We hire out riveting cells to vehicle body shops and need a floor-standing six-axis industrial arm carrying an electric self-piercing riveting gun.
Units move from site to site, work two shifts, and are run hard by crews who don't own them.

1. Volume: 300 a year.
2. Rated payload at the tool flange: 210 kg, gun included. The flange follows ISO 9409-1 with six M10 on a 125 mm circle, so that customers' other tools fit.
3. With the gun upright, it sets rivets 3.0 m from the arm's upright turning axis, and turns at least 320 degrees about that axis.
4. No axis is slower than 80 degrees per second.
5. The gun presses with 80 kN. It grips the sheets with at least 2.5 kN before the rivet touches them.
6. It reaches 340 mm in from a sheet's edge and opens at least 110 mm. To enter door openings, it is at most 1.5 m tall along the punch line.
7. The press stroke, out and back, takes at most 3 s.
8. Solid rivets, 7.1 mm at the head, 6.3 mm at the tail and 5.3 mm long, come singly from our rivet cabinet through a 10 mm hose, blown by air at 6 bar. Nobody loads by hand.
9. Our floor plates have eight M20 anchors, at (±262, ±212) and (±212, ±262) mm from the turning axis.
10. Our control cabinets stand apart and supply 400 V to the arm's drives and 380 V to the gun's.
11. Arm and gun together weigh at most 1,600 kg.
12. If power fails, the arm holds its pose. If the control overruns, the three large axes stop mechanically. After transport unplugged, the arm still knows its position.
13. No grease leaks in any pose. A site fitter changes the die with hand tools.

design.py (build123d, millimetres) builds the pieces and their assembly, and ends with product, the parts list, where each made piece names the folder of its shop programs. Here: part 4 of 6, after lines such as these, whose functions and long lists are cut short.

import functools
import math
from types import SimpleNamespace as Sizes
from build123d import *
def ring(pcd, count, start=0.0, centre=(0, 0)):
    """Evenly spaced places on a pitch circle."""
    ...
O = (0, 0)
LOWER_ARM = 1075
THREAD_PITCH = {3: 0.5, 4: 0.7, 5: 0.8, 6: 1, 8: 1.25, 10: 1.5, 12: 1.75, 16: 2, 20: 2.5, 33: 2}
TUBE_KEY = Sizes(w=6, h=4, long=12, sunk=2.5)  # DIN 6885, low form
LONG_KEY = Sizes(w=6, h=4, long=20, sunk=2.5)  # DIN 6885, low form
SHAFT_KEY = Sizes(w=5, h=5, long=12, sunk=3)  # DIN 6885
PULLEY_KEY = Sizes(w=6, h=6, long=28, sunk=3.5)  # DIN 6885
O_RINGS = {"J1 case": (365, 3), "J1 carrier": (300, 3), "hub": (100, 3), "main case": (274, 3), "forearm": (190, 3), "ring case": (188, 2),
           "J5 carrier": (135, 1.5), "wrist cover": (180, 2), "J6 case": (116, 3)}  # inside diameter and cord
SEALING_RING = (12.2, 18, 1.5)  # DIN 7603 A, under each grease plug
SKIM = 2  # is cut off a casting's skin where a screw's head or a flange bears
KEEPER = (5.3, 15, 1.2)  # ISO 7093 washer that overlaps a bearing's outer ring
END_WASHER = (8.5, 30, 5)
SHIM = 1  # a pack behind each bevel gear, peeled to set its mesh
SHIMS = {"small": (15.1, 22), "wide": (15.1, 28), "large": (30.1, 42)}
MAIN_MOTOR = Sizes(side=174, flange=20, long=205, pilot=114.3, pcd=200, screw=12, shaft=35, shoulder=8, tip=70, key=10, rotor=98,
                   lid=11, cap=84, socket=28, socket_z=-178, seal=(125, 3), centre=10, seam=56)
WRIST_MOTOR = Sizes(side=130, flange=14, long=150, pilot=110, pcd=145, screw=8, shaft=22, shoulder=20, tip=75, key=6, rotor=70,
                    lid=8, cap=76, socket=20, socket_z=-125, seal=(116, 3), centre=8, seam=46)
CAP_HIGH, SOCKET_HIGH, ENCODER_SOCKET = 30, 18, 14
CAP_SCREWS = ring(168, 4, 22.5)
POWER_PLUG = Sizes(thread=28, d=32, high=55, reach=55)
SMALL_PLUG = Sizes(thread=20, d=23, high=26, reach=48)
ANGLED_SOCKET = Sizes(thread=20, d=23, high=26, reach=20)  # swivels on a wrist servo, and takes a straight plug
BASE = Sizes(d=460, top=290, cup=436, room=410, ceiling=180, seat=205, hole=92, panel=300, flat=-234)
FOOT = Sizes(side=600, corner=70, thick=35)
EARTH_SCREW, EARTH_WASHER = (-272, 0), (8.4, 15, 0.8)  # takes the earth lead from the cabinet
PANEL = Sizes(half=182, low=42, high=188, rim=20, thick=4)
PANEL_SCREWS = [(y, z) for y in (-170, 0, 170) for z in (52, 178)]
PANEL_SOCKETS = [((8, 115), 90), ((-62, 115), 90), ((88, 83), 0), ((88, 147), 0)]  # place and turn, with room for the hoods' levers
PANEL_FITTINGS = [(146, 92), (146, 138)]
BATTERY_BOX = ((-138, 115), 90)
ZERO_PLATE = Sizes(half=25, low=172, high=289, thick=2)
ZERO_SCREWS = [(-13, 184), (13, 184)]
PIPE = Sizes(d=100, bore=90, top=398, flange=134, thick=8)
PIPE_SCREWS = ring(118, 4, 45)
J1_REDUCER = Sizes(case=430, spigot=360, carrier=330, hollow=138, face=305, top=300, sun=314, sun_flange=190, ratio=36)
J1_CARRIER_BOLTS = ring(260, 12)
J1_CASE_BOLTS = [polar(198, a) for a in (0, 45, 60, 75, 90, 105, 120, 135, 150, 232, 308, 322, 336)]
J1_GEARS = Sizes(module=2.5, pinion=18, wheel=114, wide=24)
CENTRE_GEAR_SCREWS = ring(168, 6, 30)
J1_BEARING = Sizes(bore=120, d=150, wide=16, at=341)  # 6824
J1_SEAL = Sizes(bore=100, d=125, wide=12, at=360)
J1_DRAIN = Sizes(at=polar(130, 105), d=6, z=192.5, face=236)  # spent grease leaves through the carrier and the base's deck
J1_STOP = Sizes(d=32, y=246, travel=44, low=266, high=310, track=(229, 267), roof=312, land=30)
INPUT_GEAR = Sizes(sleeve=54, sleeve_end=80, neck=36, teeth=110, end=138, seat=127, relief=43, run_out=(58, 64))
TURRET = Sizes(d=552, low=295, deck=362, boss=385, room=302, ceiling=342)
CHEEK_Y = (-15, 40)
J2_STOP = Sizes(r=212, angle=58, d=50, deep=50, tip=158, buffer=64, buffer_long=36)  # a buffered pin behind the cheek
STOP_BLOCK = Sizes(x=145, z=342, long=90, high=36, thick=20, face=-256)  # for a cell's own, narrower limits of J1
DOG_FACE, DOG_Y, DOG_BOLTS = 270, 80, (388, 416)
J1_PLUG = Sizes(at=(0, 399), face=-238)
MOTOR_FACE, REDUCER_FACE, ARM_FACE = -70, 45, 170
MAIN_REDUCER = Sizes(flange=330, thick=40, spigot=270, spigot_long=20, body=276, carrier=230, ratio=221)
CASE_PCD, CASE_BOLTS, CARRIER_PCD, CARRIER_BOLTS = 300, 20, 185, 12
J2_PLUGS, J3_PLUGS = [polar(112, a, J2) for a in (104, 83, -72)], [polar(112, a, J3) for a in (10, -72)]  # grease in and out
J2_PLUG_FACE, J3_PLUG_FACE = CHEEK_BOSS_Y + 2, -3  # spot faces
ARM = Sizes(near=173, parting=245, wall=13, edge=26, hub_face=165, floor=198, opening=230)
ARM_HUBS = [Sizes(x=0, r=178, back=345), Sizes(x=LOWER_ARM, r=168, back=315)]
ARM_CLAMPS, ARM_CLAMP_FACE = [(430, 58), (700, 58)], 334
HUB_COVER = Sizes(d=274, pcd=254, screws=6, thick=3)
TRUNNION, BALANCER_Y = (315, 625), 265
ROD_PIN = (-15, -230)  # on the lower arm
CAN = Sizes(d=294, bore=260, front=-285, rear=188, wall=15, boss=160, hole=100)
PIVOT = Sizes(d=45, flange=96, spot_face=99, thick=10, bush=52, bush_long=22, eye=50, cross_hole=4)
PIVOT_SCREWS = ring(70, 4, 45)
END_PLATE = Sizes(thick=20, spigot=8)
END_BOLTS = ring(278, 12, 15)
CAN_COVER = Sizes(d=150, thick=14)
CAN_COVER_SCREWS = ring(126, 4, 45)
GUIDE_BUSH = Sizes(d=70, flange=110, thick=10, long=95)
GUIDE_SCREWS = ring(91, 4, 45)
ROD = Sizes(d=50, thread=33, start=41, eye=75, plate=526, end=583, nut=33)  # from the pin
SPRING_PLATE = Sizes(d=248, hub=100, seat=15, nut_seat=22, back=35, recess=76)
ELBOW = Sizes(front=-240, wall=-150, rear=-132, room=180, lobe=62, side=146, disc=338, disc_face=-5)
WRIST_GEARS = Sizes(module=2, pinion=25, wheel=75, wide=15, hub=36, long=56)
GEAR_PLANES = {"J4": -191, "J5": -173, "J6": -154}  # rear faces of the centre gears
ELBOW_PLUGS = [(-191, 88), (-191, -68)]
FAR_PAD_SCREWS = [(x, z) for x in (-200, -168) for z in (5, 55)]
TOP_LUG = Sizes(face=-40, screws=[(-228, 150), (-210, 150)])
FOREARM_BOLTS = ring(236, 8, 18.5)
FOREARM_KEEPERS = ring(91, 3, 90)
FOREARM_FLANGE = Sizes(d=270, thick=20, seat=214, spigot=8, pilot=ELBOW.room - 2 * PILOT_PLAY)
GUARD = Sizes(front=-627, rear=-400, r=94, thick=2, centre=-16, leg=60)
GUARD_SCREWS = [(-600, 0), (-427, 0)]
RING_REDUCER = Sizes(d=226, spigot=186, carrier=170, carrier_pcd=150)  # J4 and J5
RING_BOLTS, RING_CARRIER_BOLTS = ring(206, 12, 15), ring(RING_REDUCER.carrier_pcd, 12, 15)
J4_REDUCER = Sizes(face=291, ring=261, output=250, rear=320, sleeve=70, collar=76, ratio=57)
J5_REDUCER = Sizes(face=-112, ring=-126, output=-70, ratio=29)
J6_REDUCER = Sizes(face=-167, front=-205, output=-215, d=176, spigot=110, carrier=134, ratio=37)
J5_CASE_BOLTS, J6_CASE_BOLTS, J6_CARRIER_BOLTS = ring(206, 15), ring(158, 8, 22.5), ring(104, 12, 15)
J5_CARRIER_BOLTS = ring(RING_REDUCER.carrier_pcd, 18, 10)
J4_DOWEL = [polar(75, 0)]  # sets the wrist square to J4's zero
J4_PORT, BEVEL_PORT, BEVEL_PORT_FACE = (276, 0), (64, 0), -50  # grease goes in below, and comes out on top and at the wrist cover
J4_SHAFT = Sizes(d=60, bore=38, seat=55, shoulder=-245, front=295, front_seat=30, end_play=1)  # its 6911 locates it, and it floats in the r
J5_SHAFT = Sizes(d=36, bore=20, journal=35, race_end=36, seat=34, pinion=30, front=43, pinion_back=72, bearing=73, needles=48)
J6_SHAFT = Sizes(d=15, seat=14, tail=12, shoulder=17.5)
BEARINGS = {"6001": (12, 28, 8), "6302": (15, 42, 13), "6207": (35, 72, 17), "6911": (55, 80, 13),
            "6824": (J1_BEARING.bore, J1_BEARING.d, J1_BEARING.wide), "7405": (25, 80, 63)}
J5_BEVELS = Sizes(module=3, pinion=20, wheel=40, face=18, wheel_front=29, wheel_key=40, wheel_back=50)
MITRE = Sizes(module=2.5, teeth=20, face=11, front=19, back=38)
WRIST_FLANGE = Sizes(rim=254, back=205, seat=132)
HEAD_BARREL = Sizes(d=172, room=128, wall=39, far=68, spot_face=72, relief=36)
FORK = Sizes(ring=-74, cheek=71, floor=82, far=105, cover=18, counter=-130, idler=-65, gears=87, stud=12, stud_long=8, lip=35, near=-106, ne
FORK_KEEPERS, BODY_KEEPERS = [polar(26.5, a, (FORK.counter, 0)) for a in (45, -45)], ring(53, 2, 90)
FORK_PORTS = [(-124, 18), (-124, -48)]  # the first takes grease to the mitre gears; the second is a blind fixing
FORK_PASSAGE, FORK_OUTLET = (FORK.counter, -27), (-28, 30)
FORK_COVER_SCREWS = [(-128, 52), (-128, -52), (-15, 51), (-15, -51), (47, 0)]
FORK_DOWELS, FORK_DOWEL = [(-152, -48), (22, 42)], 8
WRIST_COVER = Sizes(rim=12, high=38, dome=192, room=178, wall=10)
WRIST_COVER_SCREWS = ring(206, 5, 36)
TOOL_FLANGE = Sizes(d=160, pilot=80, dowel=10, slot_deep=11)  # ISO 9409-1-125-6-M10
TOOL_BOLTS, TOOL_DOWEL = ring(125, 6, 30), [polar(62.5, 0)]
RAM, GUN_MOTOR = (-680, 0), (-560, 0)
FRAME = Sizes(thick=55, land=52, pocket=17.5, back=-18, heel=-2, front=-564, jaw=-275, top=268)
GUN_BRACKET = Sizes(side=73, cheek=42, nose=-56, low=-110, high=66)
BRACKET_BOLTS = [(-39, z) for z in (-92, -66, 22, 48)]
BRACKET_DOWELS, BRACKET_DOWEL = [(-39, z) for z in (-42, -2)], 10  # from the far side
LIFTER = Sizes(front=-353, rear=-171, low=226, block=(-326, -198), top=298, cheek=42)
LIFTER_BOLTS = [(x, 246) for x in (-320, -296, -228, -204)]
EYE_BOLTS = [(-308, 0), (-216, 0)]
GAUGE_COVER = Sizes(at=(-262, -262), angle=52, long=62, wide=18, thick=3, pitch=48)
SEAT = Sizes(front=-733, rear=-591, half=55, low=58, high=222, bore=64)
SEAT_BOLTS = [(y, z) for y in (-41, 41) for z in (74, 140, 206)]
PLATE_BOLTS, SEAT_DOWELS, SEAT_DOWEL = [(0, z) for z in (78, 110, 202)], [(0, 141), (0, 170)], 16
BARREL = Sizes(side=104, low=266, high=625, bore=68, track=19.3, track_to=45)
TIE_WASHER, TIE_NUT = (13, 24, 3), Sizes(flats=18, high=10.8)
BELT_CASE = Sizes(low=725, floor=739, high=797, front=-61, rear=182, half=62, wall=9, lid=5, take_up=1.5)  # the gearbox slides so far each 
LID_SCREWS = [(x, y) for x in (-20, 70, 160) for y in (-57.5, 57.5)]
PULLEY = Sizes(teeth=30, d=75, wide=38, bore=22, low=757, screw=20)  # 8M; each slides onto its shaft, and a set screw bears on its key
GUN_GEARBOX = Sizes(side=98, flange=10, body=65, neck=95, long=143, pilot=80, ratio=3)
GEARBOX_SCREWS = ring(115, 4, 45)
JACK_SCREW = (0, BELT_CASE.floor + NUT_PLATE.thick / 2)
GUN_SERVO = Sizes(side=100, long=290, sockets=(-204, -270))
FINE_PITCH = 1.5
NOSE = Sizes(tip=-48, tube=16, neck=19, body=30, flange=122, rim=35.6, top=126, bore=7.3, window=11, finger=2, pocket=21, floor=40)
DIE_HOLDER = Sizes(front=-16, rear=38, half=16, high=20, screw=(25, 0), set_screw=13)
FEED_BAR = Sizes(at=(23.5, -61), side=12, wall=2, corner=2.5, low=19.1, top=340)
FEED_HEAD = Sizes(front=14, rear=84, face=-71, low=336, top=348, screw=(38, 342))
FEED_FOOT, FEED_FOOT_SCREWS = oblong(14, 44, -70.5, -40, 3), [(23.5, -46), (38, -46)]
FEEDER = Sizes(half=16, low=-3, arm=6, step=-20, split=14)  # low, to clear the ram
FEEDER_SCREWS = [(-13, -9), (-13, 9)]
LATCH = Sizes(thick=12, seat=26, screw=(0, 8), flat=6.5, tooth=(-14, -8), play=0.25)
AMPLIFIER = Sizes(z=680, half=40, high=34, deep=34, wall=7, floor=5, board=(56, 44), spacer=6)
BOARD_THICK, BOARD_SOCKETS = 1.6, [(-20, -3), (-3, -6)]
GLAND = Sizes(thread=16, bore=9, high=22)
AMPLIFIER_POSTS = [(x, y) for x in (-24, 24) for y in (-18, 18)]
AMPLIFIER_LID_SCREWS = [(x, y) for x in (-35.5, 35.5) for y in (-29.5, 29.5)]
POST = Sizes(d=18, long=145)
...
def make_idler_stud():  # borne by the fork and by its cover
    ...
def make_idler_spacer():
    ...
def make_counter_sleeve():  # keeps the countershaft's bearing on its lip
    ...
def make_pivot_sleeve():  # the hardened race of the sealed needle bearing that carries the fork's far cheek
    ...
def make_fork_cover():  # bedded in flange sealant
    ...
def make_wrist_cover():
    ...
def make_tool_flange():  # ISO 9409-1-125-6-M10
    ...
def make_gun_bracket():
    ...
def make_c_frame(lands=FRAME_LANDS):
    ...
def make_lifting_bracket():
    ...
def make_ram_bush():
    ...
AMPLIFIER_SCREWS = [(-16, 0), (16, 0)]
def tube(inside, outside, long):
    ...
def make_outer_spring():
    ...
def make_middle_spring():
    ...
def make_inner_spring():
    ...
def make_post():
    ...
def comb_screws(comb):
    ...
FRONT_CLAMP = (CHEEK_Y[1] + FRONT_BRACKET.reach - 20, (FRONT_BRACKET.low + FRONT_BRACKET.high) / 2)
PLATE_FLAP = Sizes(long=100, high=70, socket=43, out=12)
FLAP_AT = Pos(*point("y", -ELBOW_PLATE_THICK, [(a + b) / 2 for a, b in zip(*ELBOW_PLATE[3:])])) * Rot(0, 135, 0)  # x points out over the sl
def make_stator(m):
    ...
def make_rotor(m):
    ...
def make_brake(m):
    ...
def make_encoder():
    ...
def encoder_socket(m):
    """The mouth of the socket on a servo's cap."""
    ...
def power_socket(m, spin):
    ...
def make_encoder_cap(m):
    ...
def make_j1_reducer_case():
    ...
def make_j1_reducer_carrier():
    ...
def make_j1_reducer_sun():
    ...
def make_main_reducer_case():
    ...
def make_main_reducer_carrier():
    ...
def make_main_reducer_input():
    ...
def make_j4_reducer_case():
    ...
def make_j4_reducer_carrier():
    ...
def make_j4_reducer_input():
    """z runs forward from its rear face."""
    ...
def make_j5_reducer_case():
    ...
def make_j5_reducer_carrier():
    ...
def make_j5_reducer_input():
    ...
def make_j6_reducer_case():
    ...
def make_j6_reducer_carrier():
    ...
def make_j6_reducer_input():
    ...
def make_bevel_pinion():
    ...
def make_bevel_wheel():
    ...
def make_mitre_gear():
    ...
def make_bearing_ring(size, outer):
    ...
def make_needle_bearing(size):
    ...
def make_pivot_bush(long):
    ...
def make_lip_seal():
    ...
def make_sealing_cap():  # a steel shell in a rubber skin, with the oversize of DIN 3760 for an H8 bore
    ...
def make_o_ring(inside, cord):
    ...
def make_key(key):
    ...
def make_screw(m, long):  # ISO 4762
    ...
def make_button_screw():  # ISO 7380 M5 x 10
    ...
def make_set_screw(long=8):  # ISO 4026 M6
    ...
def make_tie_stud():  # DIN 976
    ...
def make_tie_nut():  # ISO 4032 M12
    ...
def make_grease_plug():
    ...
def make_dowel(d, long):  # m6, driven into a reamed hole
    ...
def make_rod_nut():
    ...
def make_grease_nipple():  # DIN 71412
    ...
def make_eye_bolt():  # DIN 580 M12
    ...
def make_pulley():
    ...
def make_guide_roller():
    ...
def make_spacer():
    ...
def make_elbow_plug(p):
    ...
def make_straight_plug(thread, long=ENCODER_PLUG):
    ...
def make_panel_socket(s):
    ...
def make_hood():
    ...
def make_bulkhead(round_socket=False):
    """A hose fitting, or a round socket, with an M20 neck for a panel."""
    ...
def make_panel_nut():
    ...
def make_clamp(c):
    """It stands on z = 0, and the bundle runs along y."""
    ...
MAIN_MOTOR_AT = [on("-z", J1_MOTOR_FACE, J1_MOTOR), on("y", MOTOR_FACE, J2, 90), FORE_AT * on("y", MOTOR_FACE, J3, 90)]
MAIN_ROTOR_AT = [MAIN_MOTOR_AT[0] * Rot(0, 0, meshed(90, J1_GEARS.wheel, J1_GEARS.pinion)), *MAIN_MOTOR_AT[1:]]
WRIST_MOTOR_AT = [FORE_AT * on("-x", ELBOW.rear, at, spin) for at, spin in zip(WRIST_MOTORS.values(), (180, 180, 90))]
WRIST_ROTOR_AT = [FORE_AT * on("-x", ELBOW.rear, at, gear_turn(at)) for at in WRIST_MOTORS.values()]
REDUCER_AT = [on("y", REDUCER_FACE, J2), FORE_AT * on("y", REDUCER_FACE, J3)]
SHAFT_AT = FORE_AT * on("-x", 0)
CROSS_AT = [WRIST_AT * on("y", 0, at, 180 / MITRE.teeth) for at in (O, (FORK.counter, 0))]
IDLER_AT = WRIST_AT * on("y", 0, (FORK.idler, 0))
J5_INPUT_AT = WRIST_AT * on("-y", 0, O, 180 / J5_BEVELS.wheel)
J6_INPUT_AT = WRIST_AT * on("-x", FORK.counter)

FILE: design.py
PINION_END = WRIST_MOTOR.shoulder + WRIST_GEARS.long
PIVOT_AT = [on("y", WALL_FACE + SKIM, TRUNNION), on("-y", FAR_EAR_FACE - SKIM, TRUNNION), ARM_AT * on("-y", LUG_FACE - SKIM, ROD_PIN)]
GEARBOX_AT = GUN_AT * on("z", BELT_CASE.low, GUN_MOTOR)
PULLEY_SCREW_AT = on("x", PULLEY.bore / 2 + PULLEY_KEY.h - PULLEY_KEY.sunk + PULLEY.screw, (0, PULLEY.low + PULLEY.wide / 2))
GUN_SERVO_AT = GEARBOX_AT * Pos(0, 0, -GUN_GEARBOX.long)
AMPLIFIER_AT = RAM_AT * on("y", BARREL.side / 2, (0, AMPLIFIER.z))
BOARD_AT = AMPLIFIER_AT * Pos(0, 0, AMPLIFIER.floor + AMPLIFIER.spacer)
GLAND_AT = AMPLIFIER_AT * on("x", AMPLIFIER.half, (0, GLAND.high))
PLATE_AT = FORE_AT * Pos(0, ELBOW_PLATE_FACE - 2, 0)
PANEL_FACE = BASE.panel + PANEL.thick
SOCKET_AT = [on("x", PANEL_FACE, *place) for place in PANEL_SOCKETS] + [PLATE_AT * on("-y", -ELBOW_PLATE_THICK, at) for at in ELBOW_SOCKETS]
HOOD_AT = [at * Pos(0, 0, SOCKET.high) for at in SOCKET_AT[4:]]
BATTERY_AT = on("x", PANEL_FACE, *BATTERY_BOX)
FITTING_AT = [on("x", PANEL_FACE, at) for at in PANEL_FITTINGS] + [PLATE_AT * on("-y", -ELBOW_PLATE_THICK, at) for at in ELBOW_FITTINGS]
ROUND_SOCKET_AT = PLATE_AT * FLAP_AT * on("x", PLATE_FLAP.out, (PLATE_FLAP.socket, 0))
RIVET_COUPLING_AT = FORE_AT * on("-x", ELBOW_BRACKET.x, ELBOW_BRACKET.coupling)
PANEL_NUT_AT = [at * Pos(0, 0, -6 - thick) for at, thick in zip([*FITTING_AT, ROUND_SOCKET_AT, RIVET_COUPLING_AT], [PANEL.thick] * 2 + [ELBOW_PLATE_THICK] * 3 + [ELBOW_BRACKET.thick])]
POWER_PLUG_AT = [at * power_socket(MAIN_MOTOR, spin) for at, spin in zip(MAIN_MOTOR_AT, (90, 150, 30))]
ANGLED_SOCKET_AT = [at * power_socket(WRIST_MOTOR, spin) for at, spin in zip(WRIST_MOTOR_AT, (130, 130, 110))]
SOCKET_MOUTH = on("x", ANGLED_SOCKET.reach, (0, ANGLED_SOCKET.high))
SMALL_PLUG_AT = [GUN_SERVO_AT * on("-y", -GUN_SERVO.side / 2 - SOCKET_HIGH, (0, z), spin) for z, spin in zip(GUN_SERVO.sockets, (-12, 0))]
ENCODER_PLUG_AT = [at * encoder_socket(m) for m, ats in ((MAIN_MOTOR, MAIN_MOTOR_AT), (WRIST_MOTOR, WRIST_MOTOR_AT)) for at in ats]
SIGNAL_PLUG_AT = ROUND_SOCKET_AT * Pos(0, 0, 22)
BIG_CLAMP_AT = [on("-x", FRONT_BRACKET.x, FRONT_CLAMP, 90), *[ARM_AT * on("y", ARM_CLAMP_FACE, at, 90) for at in ARM_CLAMPS],
                FORE_AT * on("-x", ELBOW_BRACKET.x, ELBOW_BRACKET.clamp, 90), FORE_AT * on("y", *FOREARM_CLAMPS[0][1:])]
SMALL_CLAMP_AT = [on("-y", WALL_FACE, at) for at in WALL_CLAMPS]
TIE_MOUNT_AT = RAM_AT * on("y", BARREL.side / 2, TIE_MOUNT.on_barrel, -90)
FRAME_CLIP_AT = GUN_AT * on("-y", -FRAME.thick / 2, FRAME_CLIP.at, FRAME_CLIP.turn)
WRIST_CLAMP_AT = [WRIST_AT * on("y", FORK.far + FORK.cover, O, 90), FORE_AT * on("y", *FOREARM_CLAMPS[1][1:])]


def seated(seal):
    """From a groove's mouth to the middle of its O-ring."""
    return Pos(0, 0, groove_sizes(seal)[2] / 2)


def heads(frame, way, level, places=(O,)):
    """Where the heads of a set of screws bear; they point that way."""
    return [frame * on(way, level, at) for at in places]


PLUG_AT = [*heads(FLOOR_AT, "-y", J1_PLUG.face, [J1_PLUG.at]), *heads(FLOOR_AT, "-y", J2_PLUG_FACE, J2_PLUGS),
           *heads(FORE_AT, "-y", J3_PLUG_FACE, J3_PLUGS), *heads(FORE_AT, "-y", 4 - ELBOW.side, ELBOW_PLUGS), on("y", J1_DRAIN.face, J1_DRAIN_PLUG)]
KEEPER_AT = [*heads(FORE_AT, "x", ELBOW.front + FOREARM_FLANGE.spigot, FOREARM_KEEPERS), *heads(WRIST_AT, "y", FORK.floor, FORK_KEEPERS),
             *heads(WRIST_AT, "-y", HEAD_BARREL.wall, BODY_KEEPERS)]
GREASE_PLUG_AT = [WRIST_AT * at for at in (on("z", RING_REDUCER.d / 2, J4_PORT), on("-z", -RING_REDUCER.d / 2, J4_PORT),
                                           on("-z", BEVEL_PORT_FACE, BEVEL_PORT), on("y", FORK.far + FORK.cover, FORK_OUTLET))]
FINGER_AT = NOSE_AT * on("x", 0, (0, NOSE.finger))
COUPLING_AT = RAM_AT * on("z", FEED_HEAD.top, FEED_BAR.at)

# Every set of cap screws: thread, length, the body that carries it, and its places
FIXINGS = {
    "pipe": (6, 16, "base", heads(FLOOR_AT, "z", BASE.seat + PIPE.thick, PIPE_SCREWS)),
    "J1 carrier": (16, 100, "base", heads(FLOOR_AT, "z", J1_REDUCER.top - 18, J1_CARRIER_BOLTS)),
    "panel": (6, 16, "base", heads(FLOOR_AT, "x", PANEL_FACE, PANEL_SCREWS)),
    "panel sockets": (4, 8, "base", [h for at, s in zip([*SOCKET_AT[:4], BATTERY_AT], PANEL_SOCKET_SIZES) for h in heads(at, "z", 4, socket_screws(s))]),
    "earth": (8, 16, "base", heads(FLOOR_AT, "z", FOOT.thick + EARTH_WASHER[2], [EARTH_SCREW])),
    "zero plate": (4, 10, "base", heads(FLOOR_AT, "-y", BASE.flat - ZERO_PLATE.thick, ZERO_SCREWS)),
    "drain plug": (12, 16, "base", [PLUG_AT[8] * Pos(0, 0, SEALING_RING[2])]),
    "centre gear": (8, 25, "J1 gear", heads(FLOOR_AT, "z", J1_REDUCER.sun + J1_GEARS.wide - 9, CENTRE_GEAR_SCREWS)),
    "J1 case": (16, 80, "turret", heads(FLOOR_AT, "z", TURRET.deck - SKIM, J1_CASE_BOLTS)),
    "stop blocks": (12, 30, "turret", heads(FLOOR_AT, "-y", STOP_BLOCK.face - STOP_BLOCK.thick + 8, STOP_PLACES)),
    "stop dog": (10, 40, "turret", heads(FLOOR_AT, "x", DOG_FACE + 27, [(DOG_Y, z) for z in DOG_BOLTS])),
    "turret plugs": (12, 16, "turret", [at * Pos(0, 0, SEALING_RING[2]) for at in PLUG_AT[:4]]),
    "side plate": (8, 16, "turret", heads(FLOOR_AT, "-y", WALL_FACE - POST.long - PLATE_THICK, SIDE_POSTS)),
    "mast": (8, 20, "turret", heads(FLOOR_AT, "-y", WALL_FACE - MAST_THICK, MAST_SCREWS)),
    "combs": (6, 60, "turret", heads(FLOOR_AT, "-y", COMB.front, comb_screws(UPPER_COMB) + comb_screws(LOWER_COMB))),
    "front bracket": (8, 20, "turret", heads(FLOOR_AT, "y", CHEEK_Y[1] + FRONT_BRACKET.thick, FRONT_BRACKET_SCREWS)),
    **{f"J{k + 1} motor": (12, 40, body, heads(MAIN_MOTOR_AT[k], "-z", -MAIN_MOTOR.flange, ring(MAIN_MOTOR.pcd, 4, 45))) for k, body in enumerate(("turret", "turret", "elbow"))},
    **{f"J{k + 1} cap": (5, 16, body, heads(MAIN_MOTOR_AT[k], "-z", 4 - MAIN_MOTOR.long - MAIN_MOTOR.lid, CAP_SCREWS)) for k, body in enumerate(("turret", "turret", "elbow"))},
    **{f"J{k + 1} input": (10, 80, f"J{k + 1} rotor", heads(at, "z", INPUT_GEAR.seat)) for k, at in enumerate(MAIN_ROTOR_AT)},
    **{f"J{k + 2} case": (12, 60, body, heads(REDUCER_AT[k], "z", MAIN_REDUCER.thick, ring(CASE_PCD, CASE_BOLTS, 9))) for k, body in enumerate(("turret", "elbow"))},
    **{f"J{k + 2} carrier": (16, 55, "lower arm", heads(ARM_AT, "y", ARM.floor, ring(CARRIER_PCD, CARRIER_BOLTS, 0, (hub.x, 0)))) for k, hub in enumerate(ARM_HUBS)},
    "hub covers": (6, 12, "lower arm", [h for hub in ARM_HUBS for h in heads(ARM_AT, "y", hub.back + HUB_COVER.thick, ring(HUB_COVER.pcd, HUB_COVER.screws, 0, (hub.x, 0)))]),
    **{f"pivot {k + 1}": (6, 16, body, heads(PIVOT_AT[k], "-z", 6 - PIVOT.thick, PIVOT_SCREWS)) for k, body in enumerate(("turret", "turret", "lower arm"))},
    "end plate": (8, 40, "can", heads(CAN_AT, "-x", CAN.front - END_PLATE.thick, END_BOLTS)),
    "guide bush": (8, 20, "can", heads(CAN_AT, "-x", CAN.front - END_PLATE.thick - GUIDE_BUSH.thick, GUIDE_SCREWS)),
    "can cover": (6, 16, "can", heads(CAN_AT, "x", CAN.rear + CAN_COVER.thick - 7, CAN_COVER_SCREWS)),
    **{f"J{k + 4} motor": (8, 25, "elbow", heads(at, "-z", -WRIST_MOTOR.flange, ring(WRIST_MOTOR.pcd, 4, 45))) for k, at in enumerate(WRIST_MOTOR_AT)},
    **{f"J{k + 4} input": (8, 25, f"J{k + 4} rotor", heads(at, "z", PINION_END + END_WASHER[2])) for k, at in enumerate(WRIST_ROTOR_AT)},
    "elbow plugs": (12, 16, "elbow", [at * Pos(0, 0, SEALING_RING[2]) for at in PLUG_AT[4:8]]),
    "forearm": (12, 40, "elbow", heads(FORE_AT, "-x", ELBOW.front - FOREARM_FLANGE.thick, FOREARM_BOLTS)),
    **{f"guard {way}": (6, 12, "elbow", heads(FORE_AT, way, sign(way) * (GUARD.r + GUARD.thick), GUARD_SCREWS)) for way in ("z", "-z")},
    "elbow plate": (8, 16, "elbow", heads(PLATE_AT, "-y", -ELBOW_PLATE_THICK, ELBOW_POSTS)),
    "elbow sockets": (4, 8, "elbow", [h for at in SOCKET_AT[4:] for h in heads(at, "z", 4, socket_screws(SOCKET))]),
    "elbow bracket": (8, 20, "elbow", heads(FORE_AT, "y", ELBOW.side + 2 + ELBOW_BRACKET.thick, FAR_PAD_SCREWS)),
    "top bracket": (6, 16, "elbow", heads(FORE_AT, "-y", TOP_LUG.face - MAST_THICK, TOP_LUG.screws)),
    **{f"big clamp {k + 1}": (6, 70, body, heads(BIG_CLAMP_AT[k], "z", BIG_CLAMP.high, ring(BIG_CLAMP.pitch, 2))) for k, body in enumerate(("turret", "lower arm", "lower arm", "elbow", "elbow"))},
    **{f"small clamp {k + 1}": (6, 40, body, heads(SMALL_CLAMP_AT[k], "z", SMALL_CLAMP.high, ring(SMALL_CLAMP.pitch, 2))) for k, body in enumerate(("turret", "turret"))},
    **{f"wrist clamp {k + 1}": (6, 50, body, heads(WRIST_CLAMP_AT[k], "z", WRIST_CLAMP.high, ring(WRIST_CLAMP.pitch, 2))) for k, body in enumerate(("fork", "elbow"))},
    "J4 case": (8, 45, "elbow", heads(WRIST_AT, "-x", J4_REDUCER.ring, RING_BOLTS)),
    "J4 carrier": (10, 60, "wrist", heads(WRIST_AT, "-x", WRIST_FLANGE.back, RING_CARRIER_BOLTS)),
    "J5 carrier": (8, 60, "wrist", heads(WRIST_AT, "-y", J5_REDUCER.ring + 10, J5_CARRIER_BOLTS)),
    "J5 case": (8, 20, "fork", heads(WRIST_AT, "-y", J5_REDUCER.ring + 8.5, J5_CASE_BOLTS)),
    "wrist cover": (6, 35, "fork", heads(WRIST_AT, "-y", J5_REDUCER.ring - WRIST_COVER.rim + 3, WRIST_COVER_SCREWS)),
    "wrist plug": (6, 10, "fork", heads(WRIST_AT, "-y", J5_REDUCER.ring - WRIST_COVER.high)),
    "fork cover": (5, 20, "fork", heads(WRIST_AT, "y", FORK.far + FORK.cover - 8, FORK_COVER_SCREWS)),
    "fork ports": (8, 10, "fork", heads(WRIST_AT, "-y", FORK.near, FORK_PORTS)),
    "J6 case": (8, 40, "fork", heads(WRIST_AT, "-x", J6_REDUCER.front + 9, J6_CASE_BOLTS)),
    "tool flange": (10, 25, "gun", heads(GUN_AT, "-x", 11, J6_CARRIER_BOLTS)),
    "gun bracket": (10, 25, "gun", heads(GUN_AT, "-x", FRAME.back + 10.5, TOOL_BOLTS)),
    "frame": (12, 75, "gun", heads(GUN_AT, "-y", 7 - GUN_BRACKET.cheek, BRACKET_BOLTS)),
    "lifter": (10, 75, "gun", heads(GUN_AT, "-y", 7 - LIFTER.cheek, LIFTER_BOLTS)),
    "gauge cover": (4, 10, "gun", heads(GUN_AT, "-y", FRAME.pocket - FRAME.thick / 2 - GAUGE_COVER.thick, GAUGE_SCREWS)),
    "seat plate": (16, 40, "gun", heads(GUN_AT, "-x", SEAT.rear + 17, PLATE_BOLTS)),
    "seat": (12, 50, "gun", heads(GUN_AT, "x", FRAME.front, SEAT_BOLTS)),
    "feed head": (4, 20, "gun", heads(RAM_AT, "-y", FEED_HEAD.face + 4.5, [FEED_HEAD.screw])),
    "feed foot": (4, 10, "gun", heads(RAM_AT, "-z", SEAT.low - PLATE_THICK, FEED_FOOT_SCREWS)),
    "frame clip": (8, 16, "gun", heads(FRAME_CLIP_AT, "z", FRAME_CLIP.band + 1)),
    "jack": (6, 16, "gun", heads(RAM_AT, "x", BELT_CASE.rear - 5, [JACK_SCREW])),
    "gearbox": (8, 35, "gun", heads(GEARBOX_AT, "-z", -GUN_GEARBOX.flange, GEARBOX_SCREWS)),
    "gun servo": (8, 25, "gun", heads(GUN_SERVO_AT, "-z", -12, GEARBOX_SCREWS)),
    "belt lid": (4, 12, "gun", heads(RAM_AT, "z", BELT_CASE.high + BELT_CASE.lid, LID_SCREWS)),
    "feeder": (3, 16, "nose", heads(NOSE_AT, "-z", FEEDER.low + 6, FEEDER_SCREWS)),
    "latch": (5, 16, "nose", heads(NOSE_AT, "y", LATCH.seat, [LATCH.screw])),
    "die holder": (8, 25, "gun", heads(RAM_AT, "z", FRAME.jaw + DIE_HOLDER.high - 9, [DIE_HOLDER.screw])),
    "amplifier box": (4, 10, "gun", heads(AMPLIFIER_AT, "z", AMPLIFIER.floor, AMPLIFIER_SCREWS)),
    "board": (3, 6, "gun", heads(BOARD_AT, "z", BOARD_THICK, AMPLIFIER_POSTS)),
    "amplifier lid": (4, 10, "gun", heads(AMPLIFIER_AT, "z", AMPLIFIER.deep + PLATE_THICK, AMPLIFIER_LID_SCREWS)),
}
SCREW_SIZES = sorted({fixing[:2] for fixing in FIXINGS.values()})


def screw_copies(m, long):
    return [at * make_screw(m, long) for *size, _, places in FIXINGS.values() if size == [m, long] for at in places]


def screws(name):
    """The names of the copies in one set."""
    m, long, _, places = FIXINGS[name]
    earlier = list(FIXINGS.values())[:list(FIXINGS).index(name)]
    first = sum(len(fixing[3]) for fixing in earlier if fixing[:2] == (m, long))
    return [f"Screw M{m}x{long}-{first + k + 1}" for k in range(len(places))]


def spot(frame, x=0, y=0, z=0):
    return [round(v, 4) for v in (frame * Pos(x, y, z)).position]


def toward(frame, way):
    return [round(v, 7) for v in (frame * Pos(point(way, sign(way)))).position - frame.position]


def put(names, frame=None, way="z", travel=60):
    """A step of the order; names are parted by commas."""
    step = {"put": names.split(", ")}
    return {**step, "from": toward(frame, way), "travel": travel} if frame is not None else step


def fix(name):
    _, long, _, places = FIXINGS[name]
    return put(", ".join(screws(name)), places[0], "z", long + 2)


def fix_singly(name):
    """Screws that stand round a neck go in one by one."""
    return [{**fix(name), "put": [screw]} for screw in screws(name)]


def fix_from_sides(name):
    """Screws in the corner flutes of a unit are laid in from its two sides."""
    _, long, _, places = FIXINGS[name]
    return [{"put": [screw], "path": [[(long + 2) * v for v in toward(at, "z")], [0, math.copysign(80, at.position.Y), 0]]} for screw, at in zip(screws(name), places)]


def group(name, *steps):
    return {"group": name, "steps": list(steps)}


def hinge(name, parent, frame, way, span=None, moves=None):
    return {"name": name, "type": "hinge", "on": parent, "moves": moves or name, "at": spot(frame), "axis": toward(frame, way), **({"range": span} if span else {})}


def couple(follows, drive, ratio, between, **more):
    return {"follows": follows, "drive": drive, "ratio": ratio, "between": between.split(", "), **more}


def thread(d, way, start, end, places=(O,), male=False, pitch=None):
    return [{"male": male, "d": d, "pitch": pitch or THREAD_PITCH[d], "from": list(point(way, start, at)), "to": list(point(way, end, at))} for at in places]


def socket_thread(d, mouth, long=12):
    """The thread of a socket whose mouth is at that place."""
    return [{"male": True, "d": d, "pitch": FINE_PITCH, "from": spot(mouth), "to": spot(mouth, z=-long)}]


def servo_steps(k):
    """The gear goes onto the servo of axis k, and both onto the arm."""
    size, n = ("Main", k) if k < 4 else ("Wrist", k - 3)
    at = (MAIN_MOTOR_AT + WRIST_MOTOR_AT)[k - 1]
    gear = ["J1 pinion-1", "Main reducer input-1", "Main reducer input-2", "End pinion-1", "Middle pinion-1", "End pinion-2"][k - 1]
    parts = ", ".join([*(f"{size} motor {part}-{n}" for part in ("stator", "rotor", "brake", "encoder", "cap", *["socket"] * (k > 3)))])
    extra = [fix(f"J{k} cap")] if k < 4 else [put(f"Pinion washer-{n}", at)]
    return [group(f"J{k} servo", put(parts), put(gear, at, "z", 80), *extra, fix(f"J{k} input")),
            put(f"{size} motor O-ring-{n}", at, "-z"), put(f"@J{k} servo", at, "-z", 160), fix(f"J{k} motor")]


if __name__ == "__main__":
    hub_o_ring = make_o_ring(*O_RINGS["hub"])
    main_case_o_ring = make_o_ring(*O_RINGS["main case"])
    ring_case_o_ring = make_o_ring(*O_RINGS["ring case"])
    sealing_ring = tube(*SEALING_RING)
    keeper_washer = tube(*KEEPER)
    button_screw = make_button_screw()
    stop_block = make_stop_block()

    main_motor_stator = make_stator(MAIN_MOTOR)
    main_motor_rotor = make_rotor(MAIN_MOTOR)
    main_motor_brake = make_brake(MAIN_MOTOR)
    main_motor_encoder = make_encoder()
    main_motor_cap = make_encoder_cap(MAIN_MOTOR)
    main_motor_o_ring = make_o_ring(*MAIN_MOTOR.seal)
    wrist_motor_stator = make_stator(WRIST_MOTOR)
    wrist_motor_rotor = make_rotor(WRIST_MOTOR)
    wrist_motor_brake = make_brake(WRIST_MOTOR)
    wrist_motor_encoder = make_encoder()
    wrist_motor_cap = make_encoder_cap(WRIST_MOTOR)
    wrist_motor_o_ring = make_o_ring(*WRIST_MOTOR.seal)
    main_reducer_case = make_main_reducer_case()
    main_reducer_carrier = make_main_reducer_carrier()
    main_reducer_input = make_main_reducer_input()
    hub_cover = make_hub_cover()
    trunnion_bush = make_pivot_bush(PIVOT.bush_long)
    trunnion_pin = make_trunnion_pin()
    grease_nipple = make_grease_nipple()
    end_pinion = make_end_pinion()
    pinion_washer = make_pinion_washer()
    long_key = make_key(LONG_KEY)
    tube_key = make_key(TUBE_KEY)
    shaft_key = make_key(SHAFT_KEY)
    small_needle_bearing = make_needle_bearing("HK1512")
    mitre_gear = make_mitre_gear()
    cross_shaft = make_cross_shaft()
    fork_gear = make_fork_gear()
    bearing_6001_inner = make_bearing_ring("6001", False)
    bearing_6001_outer = make_bearing_ring("6001", True)
    bearing_6302_inner = make_bearing_ring("6302", False)
    bearing_6302_outer = make_bearing_ring("6302", True)
    thrust_bearing = make_needle_bearing("AXK1528")
    small_shim = tube(*SHIMS["small"], SHIM)
    large_shim = tube(*SHIMS["large"], SHIM)
    grease_plug = make_grease_plug()
    flange_dowel = make_dowel(TOOL_FLANGE.dowel, 20)
    cover_dowel = make_dowel(FORK_DOWEL, 16)
    eye_bolt = make_eye_bolt()
    seat_dowel = make_dowel(SEAT_DOWEL, 60)
    bracket_dowel = make_dowel(BRACKET_DOWEL, 40)
    tie_stud = make_tie_stud()
    tie_washer = tube(*TIE_WASHER)
    tie_nut = make_tie_nut()
    ram_bush = make_ram_bush()
    guide_roller = make_guide_roller()
    pulley = make_pulley()
    pulley_key = make_key(PULLEY_KEY)
    pulley_screw = make_set_screw(PULLEY.screw)
    spacer = make_spacer()
    post = make_post()
    big_clamp = make_clamp(BIG_CLAMP)
    wrist_clamp = make_clamp(WRIST_CLAMP)
    small_clamp = make_clamp(SMALL_CLAMP)
    long_socket = make_panel_socket(LONG_SOCKET)
    panel_socket = make_panel_socket(SOCKET)
    hood = make_hood()
    hose_fitting = make_bulkhead()
    panel_nut = make_panel_nut()
    power_plug = make_elbow_plug(POWER_PLUG)
    small_plug = make_elbow_plug(SMALL_PLUG)
    wrist_motor_socket = make_elbow_plug(ANGLED_SOCKET)
    wrist_plug = make_straight_plug(ANGLED_SOCKET.thread, SMALL_PLUG.reach - ANGLED_SOCKET.reach)
    encoder_plug = make_straight_plug(ENCODER_SOCKET)
    assembly = Compound(children=[
        FLOOR_AT * make_base(),  # Base-1
        Pos(BASE.panel, 0, 0) * make_connector_panel(),  # Connector panel-1
        Pos(0, BASE.flat, 0) * make_zero_plate(),  # Zero plate-1
        on("z", FOOT.thick, EARTH_SCREW) * tube(*EARTH_WASHER),  # Earth washer-1
        on("z", BASE.seat) * seated(O_RINGS["hub"]) * hub_o_ring,  # Hub O-ring-1
        WRIST_AT * on("x", J4_REDUCER.output) * seated(O_RINGS["hub"]) * hub_o_ring,  # Hub O-ring-2
        on("z", BASE.seat) * seated(O_RINGS["J1 carrier"]) * make_o_ring(*O_RINGS["J1 carrier"]),  # J1 carrier O-ring-1
        on("-z", J1_REDUCER.face) * seated(O_RINGS["J1 case"]) * make_o_ring(*O_RINGS["J1 case"]),  # J1 case O-ring-1
        REDUCER_AT[0] * seated(O_RINGS["main case"]) * main_case_o_ring,  # Main case O-ring-1
        REDUCER_AT[1] * seated(O_RINGS["main case"]) * main_case_o_ring,  # Main case O-ring-2
        FORE_AT * on("x", ELBOW.front) * seated(O_RINGS["forearm"]) * make_o_ring(*O_RINGS["forearm"]),  # Forearm O-ring-1
        WRIST_AT * on("-x", J4_REDUCER.face) * seated(O_RINGS["ring case"]) * ring_case_o_ring,  # Ring case O-ring-1
        WRIST_AT * on("-y", J5_REDUCER.face) * seated(O_RINGS["ring case"]) * ring_case_o_ring,  # Ring case O-ring-2
        WRIST_AT * on("-y", J5_REDUCER.output) * seated(O_RINGS["J5 carrier"]) * make_o_ring(*O_RINGS["J5 carrier"]),  # J5 carrier O-ring-1
        WRIST_AT * on("y", J5_REDUCER.ring) * seated(O_RINGS["wrist cover"]) * make_o_ring(*O_RINGS["wrist cover"]),  # Wrist cover O-ring-1
        WRIST_AT * on("-x", J6_REDUCER.face) * seated(O_RINGS["J6 case"]) * make_o_ring(*O_RINGS["J6 case"]),  # J6 case O-ring-1
        PLUG_AT[0] * sealing_ring,  # Sealing ring-1
        PLUG_AT[1] * sealing_ring,  # Sealing ring-2
        PLUG_AT[2] * sealing_ring,  # Sealing ring-3
        PLUG_AT[3] * sealing_ring,  # Sealing ring-4
        PLUG_AT[4] * sealing_ring,  # Sealing ring-5
        PLUG_AT[5] * sealing_ring,  # Sealing ring-6
        PLUG_AT[6] * sealing_ring,  # Sealing ring-7
        PLUG_AT[7] * sealing_ring,  # Sealing ring-8
        PLUG_AT[8] * sealing_ring,  # Sealing ring-9
        KEEPER_AT[0] * keeper_washer,  # Keeper washer-1
        KEEPER_AT[1] * keeper_washer,  # Keeper washer-2
        KEEPER_AT[2] * keeper_washer,  # Keeper washer-3
        KEEPER_AT[3] * keeper_washer,  # Keeper washer-4
        KEEPER_AT[4] * keeper_washer,  # Keeper washer-5
        KEEPER_AT[5] * keeper_washer,  # Keeper washer-6
        KEEPER_AT[6] * keeper_washer,  # Keeper washer-7
        KEEPER_AT[0] * Pos(0, 0, KEEPER[2]) * button_screw,  # Button screw-1
        KEEPER_AT[1] * Pos(0, 0, KEEPER[2]) * button_screw,  # Button screw-2
        KEEPER_AT[2] * Pos(0, 0, KEEPER[2]) * button_screw,  # Button screw-3
        KEEPER_AT[3] * Pos(0, 0, KEEPER[2]) * button_screw,  # Button screw-4
        KEEPER_AT[4] * Pos(0, 0, KEEPER[2]) * button_screw,  # Button screw-5
        KEEPER_AT[5] * Pos(0, 0, KEEPER[2]) * button_screw,  # Button screw-6
        KEEPER_AT[6] * Pos(0, 0, KEEPER[2]) * button_screw,  # Button screw-7
        TIE_MOUNT_AT * Pos(0, 0, TIE_MOUNT.foot) * button_screw,  # Button screw-8
        GREASE_PLUG_AT[0] * grease_plug,  # Grease plug-1
        GREASE_PLUG_AT[1] * grease_plug,  # Grease plug-2
        GREASE_PLUG_AT[2] * grease_plug,  # Grease plug-3
        GREASE_PLUG_AT[3] * grease_plug,  # Grease plug-4
        on("z", BASE.seat) * make_cable_pipe(),  # Cable pipe-1
        FLOOR_AT * make_j1_reducer_case(),  # J1 reducer case-1
        FLOOR_AT * make_j1_reducer_carrier(),  # J1 reducer carrier-1
        FLOOR_AT * make_j1_reducer_sun(),  # J1 reducer sun-1
        on("z", J1_REDUCER.sun) * make_j1_centre_gear(),  # J1 centre gear-1
        on("z", J1_BEARING.at) * make_bearing_ring("6824", False),  # Bearing 6824 inner-1
        on("z", J1_BEARING.at) * make_bearing_ring("6824", True),  # Bearing 6824 outer-1
        FLOOR_AT * make_turret(),  # Turret-1
        on("z", J1_SEAL.at) * make_lip_seal(),  # Lip seal-1
        MAIN_ROTOR_AT[0] * make_j1_pinion(),  # J1 pinion-1
        on("-y", STOP_BLOCK.face, (-STOP_BLOCK.x, STOP_BLOCK.z)) * stop_block,  # Stop block-1
        on("-y", STOP_BLOCK.face, (STOP_BLOCK.x, STOP_BLOCK.z)) * stop_block,  # Stop block-2
        Pos(DOG_FACE + 2, DOG_Y, 0) * make_stop_dog(),  # Stop dog-1
        Pos(0, J1_STOP.y, 0) * make_stop_slug(),  # Stop slug-1
        on("y", CHEEK_Y[1], J2_STOP_PIN) * make_stop_pin(),  # Stop pin-1
        on("-y", J2_STOP.tip - 2, J2_STOP_PIN) * tube(J2_STOP.d - 0.5, J2_STOP.buffer, J2_STOP.buffer_long),  # Stop buffer-1
        MAIN_MOTOR_AT[0] * main_motor_stator,  # Main motor stator-1
        MAIN_MOTOR_AT[1] * main_motor_stator,  # Main motor stator-2
        MAIN_MOTOR_AT[2] * main_motor_stator,  # Main motor stator-3
        MAIN_ROTOR_AT[0] * main_motor_rotor,  # Main motor rotor-1
        MAIN_ROTOR_AT[1] * main_motor_rotor,  # Main motor rotor-2
        MAIN_ROTOR_AT[2] * main_motor_rotor,  # Main motor rotor-3
        MAIN_MOTOR_AT[0] * main_motor_brake,  # Main motor brake-1
        MAIN_MOTOR_AT[1] * main_motor_brake,  # Main motor brake-2
        MAIN_MOTOR_AT[2] * main_motor_brake,  # Main motor brake-3
        MAIN_MOTOR_AT[0] * on("-z", -MAIN_MOTOR.long) * main_motor_encoder,  # Main motor encoder-1
        MAIN_MOTOR_AT[1] * on("-z", -MAIN_MOTOR.long) * main_motor_encoder,  # Main motor encoder-2
        MAIN_MOTOR_AT[2] * on("-z", -MAIN_MOTOR.long) * main_motor_encoder,  # Main motor encoder-3
        MAIN_MOTOR_AT[0] * main_motor_cap,  # Main motor cap-1
        MAIN_MOTOR_AT[1] * main_motor_cap,  # Main motor cap-2
        MAIN_MOTOR_AT[2] * main_motor_cap,  # Main motor cap-3
        MAIN_MOTOR_AT[0] * seated(MAIN_MOTOR.seal) * main_motor_o_ring,  # Main motor O-ring-1
        MAIN_MOTOR_AT[1] * seated(MAIN_MOTOR.seal) * main_motor_o_ring,  # Main motor O-ring-2
        MAIN_MOTOR_AT[2] * seated(MAIN_MOTOR.seal) * main_motor_o_ring,  # Main motor O-ring-3
        WRIST_MOTOR_AT[0] * wrist_motor_stator,  # Wrist motor stator-1
        WRIST_MOTOR_AT[1] * wrist_motor_stator,  # Wrist motor stator-2
        WRIST_MOTOR_AT[2] * wrist_motor_stator,  # Wrist motor stator-3
        WRIST_ROTOR_AT[0] * wrist_motor_rotor,  # Wrist motor rotor-1
        WRIST_ROTOR_AT[1] * wrist_motor_rotor,  # Wrist motor rotor-2
        WRIST_ROTOR_AT[2] * wrist_motor_rotor,  # Wrist motor rotor-3
        WRIST_MOTOR_AT[0] * wrist_motor_brake,  # Wrist motor brake-1
        WRIST_MOTOR_AT[1] * wrist_motor_brake,  # Wrist motor brake-2
        WRIST_MOTOR_AT[2] * wrist_motor_brake,  # Wrist motor brake-3
        WRIST_MOTOR_AT[0] * on("-z", -WRIST_MOTOR.long) * wrist_motor_encoder,  # Wrist motor encoder-1
        WRIST_MOTOR_AT[1] * on("-z", -WRIST_MOTOR.long) * wrist_motor_encoder,  # Wrist motor encoder-2
        WRIST_MOTOR_AT[2] * on("-z", -WRIST_MOTOR.long) * wrist_motor_encoder,  # Wrist motor encoder-3
        WRIST_MOTOR_AT[0] * wrist_motor_cap,  # Wrist motor cap-1
        WRIST_MOTOR_AT[1] * wrist_motor_cap,  # Wrist motor cap-2
        WRIST_MOTOR_AT[2] * wrist_motor_cap,  # Wrist motor cap-3
        WRIST_MOTOR_AT[0] * seated(WRIST_MOTOR.seal) * wrist_motor_o_ring,  # Wrist motor O-ring-1
        WRIST_MOTOR_AT[1] * seated(WRIST_MOTOR.seal) * wrist_motor_o_ring,  # Wrist motor O-ring-2
        WRIST_MOTOR_AT[2] * seated(WRIST_MOTOR.seal) * wrist_motor_o_ring,  # Wrist motor O-ring-3
        REDUCER_AT[0] * main_reducer_case,  # Main reducer case-1
        REDUCER_AT[1] * main_reducer_case,  # Main reducer case-2
        ARM_AT * on("y", REDUCER_FACE) * main_reducer_carrier,  # Main reducer carrier-1
        ARM_AT * on("y", REDUCER_FACE, (LOWER_ARM, 0)) * main_reducer_carrier,  # Main reducer carrier-2
        MAIN_ROTOR_AT[1] * main_reducer_input,  # Main reducer input-1
        MAIN_ROTOR_AT[2] * main_reducer_input,  # Main reducer input-2
        ARM_AT * make_lower_arm(),  # Lower arm-1
        ARM_AT * on("y", ARM_HUBS[0].back, (ARM_HUBS[0].x, 0)) * hub_cover,  # Hub cover-1
        ARM_AT * on("y", ARM_HUBS[1].back, (ARM_HUBS[1].x, 0)) * hub_cover,  # Hub cover-2
        CAN_AT * make_balancer_can(),  # Balancer can-1
        CAN_AT * on("x", CAN.front) * make_end_plate(),  # End plate-1
        CAN_AT * on("x", CAN.rear) * make_can_cover(),  # Can cover-1
        CAN_AT * on("x", CAN.front - END_PLATE.thick) * make_guide_bush(),  # Guide bush-1
        ROD_AT * on("x", 0) * make_balancer_rod(),  # Balancer rod-1
        ROD_AT * make_rod_eye(),  # Rod eye-1
        ROD_AT * on("x", ROD.plate) * make_spring_plate(),  # Spring plate-1
        ROD_AT * on("x", ROD.plate + SPRING_PLATE.nut_seat) * make_rod_nut(),  # Rod nut-1
        CAN_AT * on("x", SPRING_SEAT) * make_outer_spring(),  # Outer spring-1
        CAN_AT * on("x", SPRING_SEAT) * make_middle_spring(),  # Middle spring-1
        CAN_AT * on("x", SPRING_SEAT) * make_inner_spring(),  # Inner spring-1
        CAN_AT * on("y", -CAN.boss) * trunnion_bush,  # Trunnion bush-1
        CAN_AT * on("-y", CAN.boss) * trunnion_bush,  # Trunnion bush-2
        ROD_AT * on("y", -PIVOT.eye / 2) * make_pivot_bush(PIVOT.eye),  # Eye bush-1
        PIVOT_AT[0] * trunnion_pin,  # Trunnion pin-1
        PIVOT_AT[1] * trunnion_pin,  # Trunnion pin-2
        PIVOT_AT[2] * make_rod_pin(),  # Rod pin-1
        PIVOT_AT[0] * on("-z", -PIVOT.thick) * grease_nipple,  # Grease nipple-1
        PIVOT_AT[1] * on("-z", -PIVOT.thick) * grease_nipple,  # Grease nipple-2
        PIVOT_AT[2] * on("-z", -PIVOT.thick) * grease_nipple,  # Grease nipple-3
        FORE_AT * make_elbow_housing(),  # Elbow housing-1
        FORE_AT * make_forearm(),  # Forearm-1
        FORE_AT * make_forearm_guard(),  # Forearm guard-1
        WRIST_ROTOR_AT[0] * on("-z", PINION_END) * end_pinion,  # End pinion-1
        WRIST_ROTOR_AT[2] * on("z", WRIST_MOTOR.shoulder) * end_pinion,  # End pinion-2
        WRIST_ROTOR_AT[1] * on("z", WRIST_MOTOR.shoulder) * make_middle_pinion(),  # Middle pinion-1
        WRIST_ROTOR_AT[0] * on("z", PINION_END) * pinion_washer,  # Pinion washer-1
        WRIST_ROTOR_AT[1] * on("z", PINION_END) * pinion_washer,  # Pinion washer-2
        WRIST_ROTOR_AT[2] * on("z", PINION_END) * pinion_washer,  # Pinion washer-3
        SHAFT_AT * make_j4_shaft(),  # J4 shaft-1
        FORE_AT * on("-x", GEAR_PLANES["J4"]) * make_j4_centre_gear(),  # J4 centre gear-1
        SHAFT_AT * make_j5_shaft(),  # J5 shaft-1
        FORE_AT * on("-x", GEAR_PLANES["J5"]) * make_j5_centre_gear(),  # J5 centre gear-1
        SHAFT_AT * make_j6_shaft(),  # J6 shaft-1
        FORE_AT * on("-x", GEAR_PLANES["J6"]) * make_j6_centre_gear(),  # J6 centre gear-1
        WRIST_AT * on("x", J5_SHAFT.bearing + BEARINGS["6207"][2]) * make_bearing_sleeve(),  # Bearing sleeve-1
        SHAFT_AT * Pos(J5_SHAFT.seat / 2, 0, J5_KEYS[0]) * tube_key,  # Tube key-1
        J5_INPUT_AT * Pos(J5_SHAFT.pinion / 2, 0, J5_BEVELS.wheel_key) * tube_key,  # Tube key-2
        SHAFT_AT * Pos(J4_SHAFT.seat / 2, 0, J4_KEYS[0]) * long_key,  # Long key-1
        SHAFT_AT * Pos(J4_SHAFT.seat / 2, 0, J4_KEYS[1]) * long_key,  # Long key-2
        SHAFT_AT * Pos(J5_SHAFT.pinion / 2, 0, J5_KEYS[1]) * long_key,  # Long key-3
        SHAFT_AT * Pos(J6_SHAFT.seat / 2, 0, J6_KEYS[0]) * shaft_key,  # Shaft key-1
        SHAFT_AT * Pos(J6_SHAFT.seat / 2, 0, J6_KEYS[1]) * shaft_key,  # Shaft key-2
        CROSS_AT[0] * Pos(J6_SHAFT.seat / 2, 0, CROSS_KEYS[0]) * shaft_key,  # Shaft key-3
        CROSS_AT[0] * Pos(J6_SHAFT.seat / 2, 0, CROSS_KEYS[1]) * shaft_key,  # Shaft key-4
        CROSS_AT[1] * Pos(J6_SHAFT.seat / 2, 0, CROSS_KEYS[0]) * shaft_key,  # Shaft key-5
        CROSS_AT[1] * Pos(J6_SHAFT.seat / 2, 0, CROSS_KEYS[1]) * shaft_key,  # Shaft key-6
        J6_INPUT_AT * Pos(J6_SHAFT.seat / 2, 0, CROSS_KEYS[0]) * shaft_key,  # Shaft key-7
        FORE_AT * on("x", J4_SHAFT.shoulder) * make_bearing_ring("6911", False),  # Bearing 6911 inner-1
        FORE_AT * on("x", J4_SHAFT.shoulder) * make_bearing_ring("6911", True),  # Bearing 6911 outer-1
        FORE_AT * on("x", ELBOW.wall) * bearing_6001_inner,  # Bearing 6001 inner-1
        FORE_AT * on("x", ELBOW.wall) * bearing_6001_outer,  # Bearing 6001 outer-1
        WRIST_AT * on("x", J5_SHAFT.bearing) * make_bearing_ring("6207", False),  # Bearing 6207 inner-1
        WRIST_AT * on("x", J5_SHAFT.bearing) * make_bearing_ring("6207", True),  # Bearing 6207 outer-1
        FORE_AT * on("-x", GEAR_PLANES["J4"]) * make_needle_bearing("HK3512"),  # Large needle bearing-1
        FORE_AT * on("-x", GEAR_PLANES["J5"]) * small_needle_bearing,  # Small needle bearing-1
        WRIST_AT * on("x", J5_SHAFT.front) * small_needle_bearing,  # Small needle bearing-2
        WRIST_AT * on("x", J5_SHAFT.front + J5_SHAFT.needles) * small_needle_bearing,  # Small needle bearing-3
        FORE_AT * on("x", GEAR_PLANES["J5"]) * thrust_bearing,  # Thrust bearing-1
        WRIST_AT * on("-x", J5_SHAFT.front) * thrust_bearing,  # Thrust bearing-2
        WRIST_AT * make_j4_reducer_case(),  # J4 reducer case-1
        WRIST_AT * make_j4_reducer_carrier(),  # J4 reducer carrier-1
        WRIST_AT * on("-x", J4_SHAFT.front + J4_SHAFT.front_seat) * make_j4_reducer_input(),  # J4 reducer input-1
        WRIST_AT * make_wrist_body(),  # Wrist body-1
        WRIST_AT * make_wrist_fork(),  # Wrist fork-1
        WRIST_AT * on("x", 0) * make_bevel_pinion(),  # Bevel pinion-1
        J5_INPUT_AT * make_bevel_wheel(),  # Bevel wheel-1
        WRIST_AT * on("x", 0) * mitre_gear,  # Mitre gear-1
        CROSS_AT[0] * mitre_gear,  # Mitre gear-2
        CROSS_AT[1] * mitre_gear,  # Mitre gear-3
        J6_INPUT_AT * mitre_gear,  # Mitre gear-4
        WRIST_AT * on("x", MITRE.back) * tube(*SHIMS["wide"], SHIM),  # Wide shim-1
        CROSS_AT[0] * on("z", MITRE.back) * small_shim,  # Small shim-1
        CROSS_AT[1] * on("z", MITRE.back) * small_shim,  # Small shim-2
        J6_INPUT_AT * on("z", MITRE.back) * small_shim,  # Small shim-3
        WRIST_AT * on("x", J5_SHAFT.pinion_back) * large_shim,  # Large shim-1
        J5_INPUT_AT * on("z", J5_BEVELS.wheel_back) * large_shim,  # Large shim-2
        WRIST_AT * make_j5_reducer_case(),  # J5 reducer case-1
        WRIST_AT * make_j5_reducer_carrier(),  # J5 reducer carrier-1
        J5_INPUT_AT * make_j5_reducer_input(),  # J5 reducer input-1
        WRIST_AT * on("-y", J5_REDUCER.ring) * make_wrist_cover(),  # Wrist cover-1
        CROSS_AT[0] * cross_shaft,  # Cross shaft-1
        CROSS_AT[1] * cross_shaft,  # Cross shaft-2
        CROSS_AT[0] * on("z", FORK.gears) * fork_gear,  # Fork gear-1
        CROSS_AT[1] * on("z", FORK.gears) * fork_gear,  # Fork gear-2
        CROSS_AT[0] * on("z", CROSS_BEARINGS[0]) * bearing_6302_inner,  # Bearing 6302 inner-1
        CROSS_AT[1] * on("z", CROSS_BEARINGS[0]) * bearing_6302_inner,  # Bearing 6302 inner-2
        CROSS_AT[0] * on("z", CROSS_BEARINGS[1]) * bearing_6001_inner,  # Bearing 6001 inner-2
        CROSS_AT[1] * on("z", CROSS_BEARINGS[1]) * bearing_6001_inner,  # Bearing 6001 inner-3
        CROSS_AT[0] * on("z", CROSS_BEARINGS[0]) * bearing_6302_outer,  # Bearing 6302 outer-1
        CROSS_AT[1] * on("z", CROSS_BEARINGS[0]) * bearing_6302_outer,  # Bearing 6302 outer-2
        CROSS_AT[0] * on("z", CROSS_BEARINGS[1]) * bearing_6001_outer,  # Bearing 6001 outer-2
        CROSS_AT[1] * on("z", CROSS_BEARINGS[1]) * bearing_6001_outer,  # Bearing 6001 outer-3
        WRIST_AT * on("y", FORK.needles) * make_needle_bearing("HK3016"),  # Fork needle bearing-1
        WRIST_AT * on("y", 0) * make_pivot_sleeve(),  # Pivot sleeve-1
        IDLER_AT * make_idler_stud(),  # Idler stud-1
        IDLER_AT * on("z", IDLER_TOP) * make_idler_spacer(),  # Idler spacer-1
        CROSS_AT[1] * on("z", CROSS_SHOULDER) * make_counter_sleeve(),  # Counter sleeve-1
        IDLER_AT * on("z", FORK.gears) * make_idler_gear(),  # Idler gear-1
        IDLER_AT * on("z", FORK.gears + 1) * bearing_6302_inner,  # Bearing 6302 inner-3
        IDLER_AT * on("z", FORK.gears + 1) * bearing_6302_outer,  # Bearing 6302 outer-3
        WRIST_AT * Pos(0, FORK.far, 0) * make_fork_cover(),  # Fork cover-1
        WRIST_AT * on("y", FORK.far - 8, FORK_DOWELS[0]) * cover_dowel,  # Cover dowel-1
        WRIST_AT * on("y", FORK.far - 8, FORK_DOWELS[1]) * cover_dowel,  # Cover dowel-2
        WRIST_AT * make_j6_reducer_case(),  # J6 reducer case-1
        WRIST_AT * make_j6_reducer_carrier(),  # J6 reducer carrier-1
        J6_INPUT_AT * make_j6_reducer_input(),  # J6 reducer input-1
        WRIST_AT * on("x", J6_REDUCER.output) * make_sealing_cap(),  # Sealing cap-1
        WRIST_AT * on("-x", J6_REDUCER.output) * make_tool_flange(),  # Tool flange-1
        GUN_AT * on("x", -9, TOOL_DOWEL[0]) * flange_dowel,  # Flange dowel-1
        WRIST_AT * on("x", J4_REDUCER.output - 10, J4_DOWEL[0]) * flange_dowel,  # Flange dowel-2
        GUN_AT * make_gun_bracket(),  # Gun bracket-1
        GUN_AT * make_c_frame(),  # C frame-1
        GUN_AT * on("-y", GUN_BRACKET.cheek, BRACKET_DOWELS[0]) * bracket_dowel,  # Bracket dowel-1
        GUN_AT * on("-y", GUN_BRACKET.cheek, BRACKET_DOWELS[1]) * bracket_dowel,  # Bracket dowel-2
        GUN_AT * make_lifting_bracket(),  # Lifting bracket-1
        GUN_AT * on("z", LIFTER.top, EYE_BOLTS[0]) * eye_bolt,  # Eye bolt-1
        GUN_AT * on("z", LIFTER.top, EYE_BOLTS[1]) * eye_bolt,  # Eye bolt-2
